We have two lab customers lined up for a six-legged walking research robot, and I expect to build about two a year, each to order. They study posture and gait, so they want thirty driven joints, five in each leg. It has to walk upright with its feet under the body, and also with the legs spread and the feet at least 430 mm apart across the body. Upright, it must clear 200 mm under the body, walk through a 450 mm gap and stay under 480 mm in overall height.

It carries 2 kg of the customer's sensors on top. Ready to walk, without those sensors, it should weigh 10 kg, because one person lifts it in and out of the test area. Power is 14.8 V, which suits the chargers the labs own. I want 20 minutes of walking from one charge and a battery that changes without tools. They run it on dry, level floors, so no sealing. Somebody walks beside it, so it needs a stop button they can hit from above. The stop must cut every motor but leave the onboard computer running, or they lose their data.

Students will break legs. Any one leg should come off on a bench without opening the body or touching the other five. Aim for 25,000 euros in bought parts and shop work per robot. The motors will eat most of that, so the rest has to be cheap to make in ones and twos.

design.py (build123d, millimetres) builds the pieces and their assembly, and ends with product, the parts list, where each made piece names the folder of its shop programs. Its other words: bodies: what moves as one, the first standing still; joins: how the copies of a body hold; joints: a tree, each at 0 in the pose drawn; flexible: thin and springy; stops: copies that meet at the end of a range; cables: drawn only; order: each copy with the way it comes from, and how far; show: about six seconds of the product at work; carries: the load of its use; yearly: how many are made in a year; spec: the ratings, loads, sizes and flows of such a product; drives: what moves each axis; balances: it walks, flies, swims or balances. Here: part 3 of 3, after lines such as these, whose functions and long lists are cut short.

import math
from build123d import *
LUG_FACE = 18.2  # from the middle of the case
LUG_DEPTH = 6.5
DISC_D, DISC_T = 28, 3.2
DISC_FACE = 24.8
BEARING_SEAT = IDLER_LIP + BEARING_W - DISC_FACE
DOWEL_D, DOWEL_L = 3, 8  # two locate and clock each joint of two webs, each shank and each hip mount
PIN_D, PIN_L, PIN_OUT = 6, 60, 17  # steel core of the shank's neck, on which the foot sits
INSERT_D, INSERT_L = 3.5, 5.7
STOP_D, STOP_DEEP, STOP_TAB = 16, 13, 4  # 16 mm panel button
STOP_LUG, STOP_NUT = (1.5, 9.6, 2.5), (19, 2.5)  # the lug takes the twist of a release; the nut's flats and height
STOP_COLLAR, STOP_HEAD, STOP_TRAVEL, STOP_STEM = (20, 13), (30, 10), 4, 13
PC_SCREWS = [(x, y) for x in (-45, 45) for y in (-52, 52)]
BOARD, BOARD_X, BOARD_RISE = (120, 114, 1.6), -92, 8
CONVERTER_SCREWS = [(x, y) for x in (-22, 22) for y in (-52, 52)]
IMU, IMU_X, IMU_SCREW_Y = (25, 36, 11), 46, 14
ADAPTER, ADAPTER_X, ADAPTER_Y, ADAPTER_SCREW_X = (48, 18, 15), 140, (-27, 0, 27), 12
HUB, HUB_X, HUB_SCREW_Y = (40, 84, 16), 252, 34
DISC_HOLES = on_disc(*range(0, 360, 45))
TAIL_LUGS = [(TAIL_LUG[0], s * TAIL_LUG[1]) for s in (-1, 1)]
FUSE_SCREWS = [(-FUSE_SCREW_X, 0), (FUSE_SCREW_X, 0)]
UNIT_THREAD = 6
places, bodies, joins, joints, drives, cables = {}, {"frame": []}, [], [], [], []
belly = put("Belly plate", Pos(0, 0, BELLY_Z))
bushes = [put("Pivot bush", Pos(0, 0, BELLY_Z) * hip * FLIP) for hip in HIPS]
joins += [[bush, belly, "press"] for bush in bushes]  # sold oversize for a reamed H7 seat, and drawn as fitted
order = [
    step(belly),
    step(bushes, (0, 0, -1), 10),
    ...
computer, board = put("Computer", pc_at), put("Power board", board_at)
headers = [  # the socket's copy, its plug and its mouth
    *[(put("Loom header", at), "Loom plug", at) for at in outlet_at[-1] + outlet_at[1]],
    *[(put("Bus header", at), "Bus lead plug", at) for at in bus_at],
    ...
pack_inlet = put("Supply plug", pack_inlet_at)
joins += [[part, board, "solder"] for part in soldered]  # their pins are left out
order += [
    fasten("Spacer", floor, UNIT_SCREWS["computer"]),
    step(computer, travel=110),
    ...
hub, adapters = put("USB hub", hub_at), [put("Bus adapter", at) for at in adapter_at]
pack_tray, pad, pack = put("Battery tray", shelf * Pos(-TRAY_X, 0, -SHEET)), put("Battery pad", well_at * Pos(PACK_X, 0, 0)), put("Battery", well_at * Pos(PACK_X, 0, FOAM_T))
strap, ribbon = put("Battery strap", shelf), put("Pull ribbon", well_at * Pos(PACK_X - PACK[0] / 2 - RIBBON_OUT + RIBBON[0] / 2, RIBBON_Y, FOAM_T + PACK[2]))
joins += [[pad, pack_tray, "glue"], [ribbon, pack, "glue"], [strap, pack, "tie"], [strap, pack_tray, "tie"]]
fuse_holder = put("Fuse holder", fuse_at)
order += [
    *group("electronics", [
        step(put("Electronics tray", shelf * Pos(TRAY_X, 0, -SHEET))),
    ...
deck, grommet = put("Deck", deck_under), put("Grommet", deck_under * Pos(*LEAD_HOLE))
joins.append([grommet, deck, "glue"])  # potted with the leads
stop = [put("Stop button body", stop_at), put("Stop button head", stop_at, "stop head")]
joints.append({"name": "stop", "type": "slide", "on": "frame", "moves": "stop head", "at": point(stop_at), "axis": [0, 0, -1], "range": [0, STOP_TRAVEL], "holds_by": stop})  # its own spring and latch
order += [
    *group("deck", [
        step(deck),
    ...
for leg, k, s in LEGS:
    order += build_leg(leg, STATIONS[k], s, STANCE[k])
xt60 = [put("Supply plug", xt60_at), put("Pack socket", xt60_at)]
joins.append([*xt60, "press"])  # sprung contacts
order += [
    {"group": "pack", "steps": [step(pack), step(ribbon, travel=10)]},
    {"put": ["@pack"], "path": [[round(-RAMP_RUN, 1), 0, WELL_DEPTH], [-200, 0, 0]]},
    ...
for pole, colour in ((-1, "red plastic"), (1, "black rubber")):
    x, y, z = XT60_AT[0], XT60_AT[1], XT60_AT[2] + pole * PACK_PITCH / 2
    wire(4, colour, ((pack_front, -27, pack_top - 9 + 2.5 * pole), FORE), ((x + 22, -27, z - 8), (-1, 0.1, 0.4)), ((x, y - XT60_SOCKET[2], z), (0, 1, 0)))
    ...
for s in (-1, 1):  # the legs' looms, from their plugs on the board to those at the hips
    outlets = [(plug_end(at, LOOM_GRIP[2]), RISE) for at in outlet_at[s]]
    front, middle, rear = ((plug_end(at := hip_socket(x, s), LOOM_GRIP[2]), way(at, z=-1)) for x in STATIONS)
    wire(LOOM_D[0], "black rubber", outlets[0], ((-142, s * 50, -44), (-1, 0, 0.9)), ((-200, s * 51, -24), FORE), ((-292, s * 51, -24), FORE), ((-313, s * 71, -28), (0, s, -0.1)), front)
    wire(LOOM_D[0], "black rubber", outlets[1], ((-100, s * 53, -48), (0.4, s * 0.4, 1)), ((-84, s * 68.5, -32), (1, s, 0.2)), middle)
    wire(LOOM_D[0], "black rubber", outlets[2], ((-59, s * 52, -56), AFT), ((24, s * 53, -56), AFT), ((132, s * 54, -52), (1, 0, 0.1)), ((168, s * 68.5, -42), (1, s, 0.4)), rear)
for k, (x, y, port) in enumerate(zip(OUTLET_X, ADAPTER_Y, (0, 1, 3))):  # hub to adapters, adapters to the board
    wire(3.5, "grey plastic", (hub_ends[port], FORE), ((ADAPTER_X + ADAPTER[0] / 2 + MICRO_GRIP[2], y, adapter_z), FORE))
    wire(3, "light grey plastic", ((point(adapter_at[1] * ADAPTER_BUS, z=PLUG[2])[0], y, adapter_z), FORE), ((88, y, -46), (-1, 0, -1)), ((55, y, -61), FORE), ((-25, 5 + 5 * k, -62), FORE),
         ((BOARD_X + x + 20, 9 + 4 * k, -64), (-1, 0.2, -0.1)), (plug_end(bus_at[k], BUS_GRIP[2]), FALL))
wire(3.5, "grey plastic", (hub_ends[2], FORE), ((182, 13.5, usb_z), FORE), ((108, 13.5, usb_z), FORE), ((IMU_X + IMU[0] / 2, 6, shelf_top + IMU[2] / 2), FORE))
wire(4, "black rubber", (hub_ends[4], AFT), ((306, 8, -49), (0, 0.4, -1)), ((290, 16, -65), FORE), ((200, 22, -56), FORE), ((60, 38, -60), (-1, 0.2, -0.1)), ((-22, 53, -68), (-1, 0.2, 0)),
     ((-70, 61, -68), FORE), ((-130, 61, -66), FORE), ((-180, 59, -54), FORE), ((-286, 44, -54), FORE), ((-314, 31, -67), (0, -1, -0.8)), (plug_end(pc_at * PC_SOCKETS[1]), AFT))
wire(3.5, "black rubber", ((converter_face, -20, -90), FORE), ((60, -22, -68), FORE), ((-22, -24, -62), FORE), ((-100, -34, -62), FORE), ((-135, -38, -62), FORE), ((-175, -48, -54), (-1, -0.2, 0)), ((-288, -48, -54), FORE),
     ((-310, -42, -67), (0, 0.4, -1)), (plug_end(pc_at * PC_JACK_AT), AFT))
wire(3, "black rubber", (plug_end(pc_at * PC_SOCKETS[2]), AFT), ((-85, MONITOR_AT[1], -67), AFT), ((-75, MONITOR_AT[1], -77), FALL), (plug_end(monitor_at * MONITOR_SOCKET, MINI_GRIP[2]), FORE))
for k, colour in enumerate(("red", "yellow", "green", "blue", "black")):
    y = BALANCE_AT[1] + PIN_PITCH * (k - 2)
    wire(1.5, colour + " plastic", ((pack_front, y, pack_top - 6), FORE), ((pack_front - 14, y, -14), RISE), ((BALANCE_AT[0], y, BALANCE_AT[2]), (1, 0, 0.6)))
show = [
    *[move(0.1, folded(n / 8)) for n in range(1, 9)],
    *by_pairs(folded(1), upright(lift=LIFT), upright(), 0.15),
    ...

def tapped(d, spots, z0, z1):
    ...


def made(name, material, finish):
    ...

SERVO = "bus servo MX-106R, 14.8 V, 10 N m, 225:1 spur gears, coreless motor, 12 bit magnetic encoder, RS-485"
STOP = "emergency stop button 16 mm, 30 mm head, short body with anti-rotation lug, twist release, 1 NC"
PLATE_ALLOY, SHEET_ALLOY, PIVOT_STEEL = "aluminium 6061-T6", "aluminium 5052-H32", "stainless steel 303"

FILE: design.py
BLACK, BRIGHT = "#242528 anodised aluminium", "aluminium"

product = {
    "name": "Six-legged research robot with 30 joints",
    "yearly": 2,
    "pieces": {
        **made("Belly plate", PLATE_ALLOY, BLACK),
        **made("Deck", PLATE_ALLOY, BRIGHT),
        **made("Side frame", PLATE_ALLOY, BLACK),
        **made("Cross frame", PLATE_ALLOY, BLACK),
        **made("Battery tray", SHEET_ALLOY, BLACK),
        **made("Electronics tray", PLATE_ALLOY, BLACK),
        **made("Hip cap", PLATE_ALLOY, BRIGHT),
        **made("Hip mount", PLATE_ALLOY, BLACK),
        **made("Handle", PLATE_ALLOY, BLACK),
        **made("Stop mount", "PETG", "black plastic"),
        **made("Stop panel", PLATE_ALLOY, BLACK),
        **made("Power board", "FR4", "black"),
        **made("Battery pad", "foam", "black foam"),
        **made("Pull ribbon", "fabric", "black fabric"),
        **made("Tag", "fabric", "red fabric"),
        **made("Hip bracket", SHEET_ALLOY, BLACK),
        **made("Yaw pivot", PLATE_ALLOY, BRIGHT),
        **made("Pivot pin", PIVOT_STEEL, "stainless steel"),
        **made("Thrust washer", "acetal (POM)", "black plastic"),
        **made("Fork", SHEET_ALLOY, BLACK),
        **made("End frame", SHEET_ALLOY, BLACK),
        **made("Nut plate", PLATE_ALLOY, BLACK),
        **made("Idler disc", PLATE_ALLOY, BRIGHT),
        **made("Idler cap", PLATE_ALLOY, BRIGHT),
        **made("Shank", "PETG", "black plastic"),
        **made("Foot", "rubber NR", "black rubber"),
        "Servo case": {"bought": SERVO, "material": "PA6-GF30", "finish": "#26282a plastic", "grams": 131, "threads": [
            *tapped(2.5, TAIL_LUGS, LUG_FACE, LUG_FACE - LUG_DEPTH),
            *tapped(2.5, TAIL_LUGS, -LUG_FACE, LUG_DEPTH - LUG_FACE),
            *tapped(3, [(0, 0)], BEARING_SEAT + 1.6, BEARING_SEAT + 10.5),
        ]},
        "Servo heat sink": {"bought": SERVO, "material": "aluminium", "finish": BRIGHT, "grams": 16},
        "Servo output disc": {"bought": SERVO, "material": "aluminium", "finish": "#d6d2c0 aluminium", "grams": 6, "threads": tapped(2.5, DISC_HOLES, DISC_FACE, DISC_FACE - DISC_T)},
        "Bearing inner ring": {"bought": "BEARING 686"},
        "Bearing outer ring": {"bought": "BEARING 686"},
        "Pivot bush": {"bought": "flanged plain bush 6 x 8 x 4, flange 12, plastic", "material": "filled pa6 with solid lubricant", "finish": "dark grey plastic", "grams": 0.22},
        "Bus plug": {"bought": "crimp plug Molex 5264, 4 pins, keyed", "material": "PA6", "finish": "light grey plastic", "grams": 0.5},
        "Cable tie": {"bought": "cable tie 2.5 x 200, nylon, 80 N", "material": "pa66", "finish": "black plastic", "grams": 0.6, "flexible": True},
        "Femur tie": {"bought": "cable tie 2.5 x 200, nylon, 80 N, cut flush", "material": "pa66", "finish": "black plastic", "grams": 0.5, "flexible": True},
        "Hip tie": {"bought": "cable tie 2.5 x 100, nylon, 80 N, cut flush", "material": "pa66", "finish": "black plastic", "grams": 0.2, "flexible": True},
        "Loom clip": {"bought": "nylon P-clip 7 mm, 10 wide, M4, black", "material": "pa6", "finish": "black plastic", "grams": 0.7},
        "Loom header": {"bought": "board header Molex Micro-Fit 3.0, 12 ways, upright, 5 A", "material": "PA6", "finish": "black plastic", "grams": 2},
        "Hip socket": {"bought": "in-line crimp socket Molex Micro-Fit 3.0, 12 ways, 5 A", "material": "PA6", "finish": "black plastic", "grams": 2.5},
        "Loom plug": {"bought": "crimp plug Molex Micro-Fit 3.0, 12 ways, keyed, latching, 5 A", "material": "PA6", "finish": "black plastic", "grams": 2.2},
        "Stop lead socket": {"bought": "in-line crimp socket Molex Micro-Fit 3.0, 2 ways, 5 A", "material": "PA6", "finish": "black plastic", "grams": 0.8},
        "Stop lead plug": {"bought": "crimp plug Molex Micro-Fit 3.0, 2 ways, keyed, latching, 5 A", "material": "PA6", "finish": "black plastic", "grams": 0.6},
        "Bus header": {"bought": "board header JST XH, 3 pins, upright", "material": "PA6", "finish": "white plastic", "grams": 0.3},
        "Bus lead plug": {"bought": "crimp plug JST XH, 3 pins", "material": "PA6", "finish": "white plastic", "grams": 0.3},
        "Stop header": {"bought": "board header JST XH, 2 pins, upright", "material": "PA6", "finish": "white plastic", "grams": 0.2},
        "Stop plug": {"bought": "crimp plug JST XH, 2 pins", "material": "PA6", "finish": "white plastic", "grams": 0.2},
        "Converter header": {"bought": "board header JST VH, 2 pins, upright, 10 A", "material": "PA6", "finish": "white plastic", "grams": 0.7},
        "Converter plug": {"bought": "crimp plug JST VH, 2 pins, 10 A", "material": "PA6", "finish": "white plastic", "grams": 0.8},
        "Grommet": {"bought": "nylon shoulder bush for a hole of 5 in 3 mm plate, bore 3.4", "material": "pa66", "finish": "black plastic", "grams": 0.1},
        "Stop button body": {"bought": STOP, "material": "pa6", "finish": "#d4622a plastic", "grams": 8, "threads": [{"male": True, "d": STOP_D, "pitch": 1, "from": [0, 0, -STOP_DEEP], "to": [0, 0, -STOP_LUG[2] - 0.5]}]},
        "Stop button head": {"bought": STOP, "material": "pa6", "finish": "red plastic", "grams": 6},
        "Stop button nut": {"bought": "hexagon nut M16x1 for a panel button, 19 across flats, 2.5 high, nickel-plated brass", "material": "brass", "finish": "nickel", "grams": 2.62, "threads": tapped(STOP_D, [(0, 0)], 0, STOP_NUT[1])},
        "Battery": {"bought": "lithium polymer battery pack 4S 14.8 V 8 Ah with 40 A protection board and thermistor, power and balance leads", "finish": "#2a55a8 plastic", "grams": 820},
        "Pack socket": {"bought": "XT60 connector, female, 60 A", "material": "PA6", "finish": "black plastic", "grams": 3.3},
        "Supply plug": {"bought": "XT60 connector, male, 60 A", "material": "PA6", "finish": "black plastic", "grams": 3.5},
        "Balance plug": {"bought": "crimp plug JST XH, 5 pins", "material": "PA6", "finish": "white plastic", "grams": 0.5},
        "Battery strap": {"bought": "hook and loop strap 16 x 400", "material": "fabric", "finish": "black fabric", "grams": 6, "flexible": True},
        "Fuse holder": {"bought": "holder for an ATO blade fuse, 40 A 32 V, with 12 AWG leads", "material": "PA6", "finish": "black plastic", "grams": 16, "threads": tapped(3, FUSE_SCREWS, 0, UNIT_THREAD)},
        "Main fuse": {"bought": "blade fuse ATO 30 A 32 V", "material": "PA6", "finish": "green plastic", "grams": 1.4},
        "Monitor": {"bought": "controller module Arduino Nano, 5 V, with mini USB socket", "material": "FR4", "finish": "#1b5e8a plastic", "grams": 7},
        "Computer": {"bought": "small-format PC, NUC i7, 19 V 28 W, with its own fan", "material": "aluminium", "finish": "#35373b aluminium", "grams": 470, "threads": tapped(3, PC_SCREWS, 0, UNIT_THREAD)},
        "Converter": {"bought": "DC converter, 10 to 17 V in, 19 V 5 A out, potted", "material": "aluminium", "finish": BLACK, "grams": 280, "threads": tapped(3, CONVERTER_SCREWS, 0, UNIT_THREAD)},
        "USB hub": {"bought": "USB hub, 4 ports, 5 V, bus powered", "material": "ABS", "finish": "black plastic", "grams": 55, "threads": tapped(3, [(0, -HUB_SCREW_Y), (0, HUB_SCREW_Y)], 0, UNIT_THREAD)},
        "Bus adapter": {"bought": "USB to RS-485 adapter, 5 V, 4.5 Mbit/s", "material": "ABS", "finish": "grey plastic", "grams": 9, "threads": tapped(3, [(-ADAPTER_SCREW_X, 0), (ADAPTER_SCREW_X, 0)], 0, UNIT_THREAD)},
        "Inertial unit": {"bought": "inertial measurement unit, 9 axes, USB 5 V", "material": "aluminium", "finish": BLACK, "grams": 17, "threads": tapped(3, [(0, -IMU_SCREW_Y), (0, IMU_SCREW_Y)], 0, UNIT_THREAD)},
        "USB plug": {"bought": "moulded USB type A plug", "material": "PVC", "finish": "black plastic", "grams": 5},
        "Micro USB plug": {"bought": "moulded USB micro B plug", "material": "PVC", "finish": "black plastic", "grams": 2},
        "Mini USB plug": {"bought": "moulded USB mini B plug, straight", "material": "PVC", "finish": "black plastic", "grams": 3},
        "Barrel plug": {"bought": "moulded barrel plug 5.5 x 2.5", "material": "PVC", "finish": "black plastic", "grams": 4},
        "Spacer": {"bought": "aluminium round spacer M3 x 8, plain, outside 6", "material": "aluminium", "finish": "plain aluminium", "grams": 0.44},
        "Standoff": {"bought": "hexagon standoff M3 x 8, female-female, 5.5 across flats, brass", "material": "brass", "finish": "brass", "grams": 1.4, "threads": tapped(3, [(0, 0)], 0, BOARD_RISE)},
        "Shank pin": {"bought": f"ISO2338 {PIN_D}x{PIN_L}"},

        "Insert M2.5": {"bought": f"INSERT M2.5x{INSERT_L}"},
        "Nut M2.5": {"bought": "ISO4032 M2.5", "finish": "stainless steel"},
        "Sunk screw M2.5x8": {"bought": "ISO10642 M2.5x8", "finish": "stainless steel"},
        "Dowel": {"bought": f"ISO2338 {DOWEL_D}x{DOWEL_L}"},
        **{name: {"bought": ("ISO7380 " if "M3" in name else "ISO4762 ") + name.split()[1], "finish": "stainless steel"} for name in places if name.startswith("Screw")},
        # The forks are driven by these screws' grip: 0.9 N m in the output discs, and 0.5 in idlers and lugs.
        "Screw M2.5x6": {"bought": "ISO4762 M2.5x6 10.9", "finish": "zinc steel"},
    },
    "bodies": bodies,
    "joins": joins,
    "joints": joints,
    "stops": [{"joint": "stop", "at": STOP_TRAVEL, "between": stop}],
    "drives": drives,
    "balances": True,
    "carries": [{"on": ["Deck-1"], "newtons": 20}],
    "cables": cables,
    "order": order,
    "show": show,
    "spec": {"grams": 10000, "volts": 14.8, "loads": [{"on": "Foot-2", "newtons": 65, "way": [0, 0, 1]}]},  # a tripod's lone foot bears half of robot and payload
}
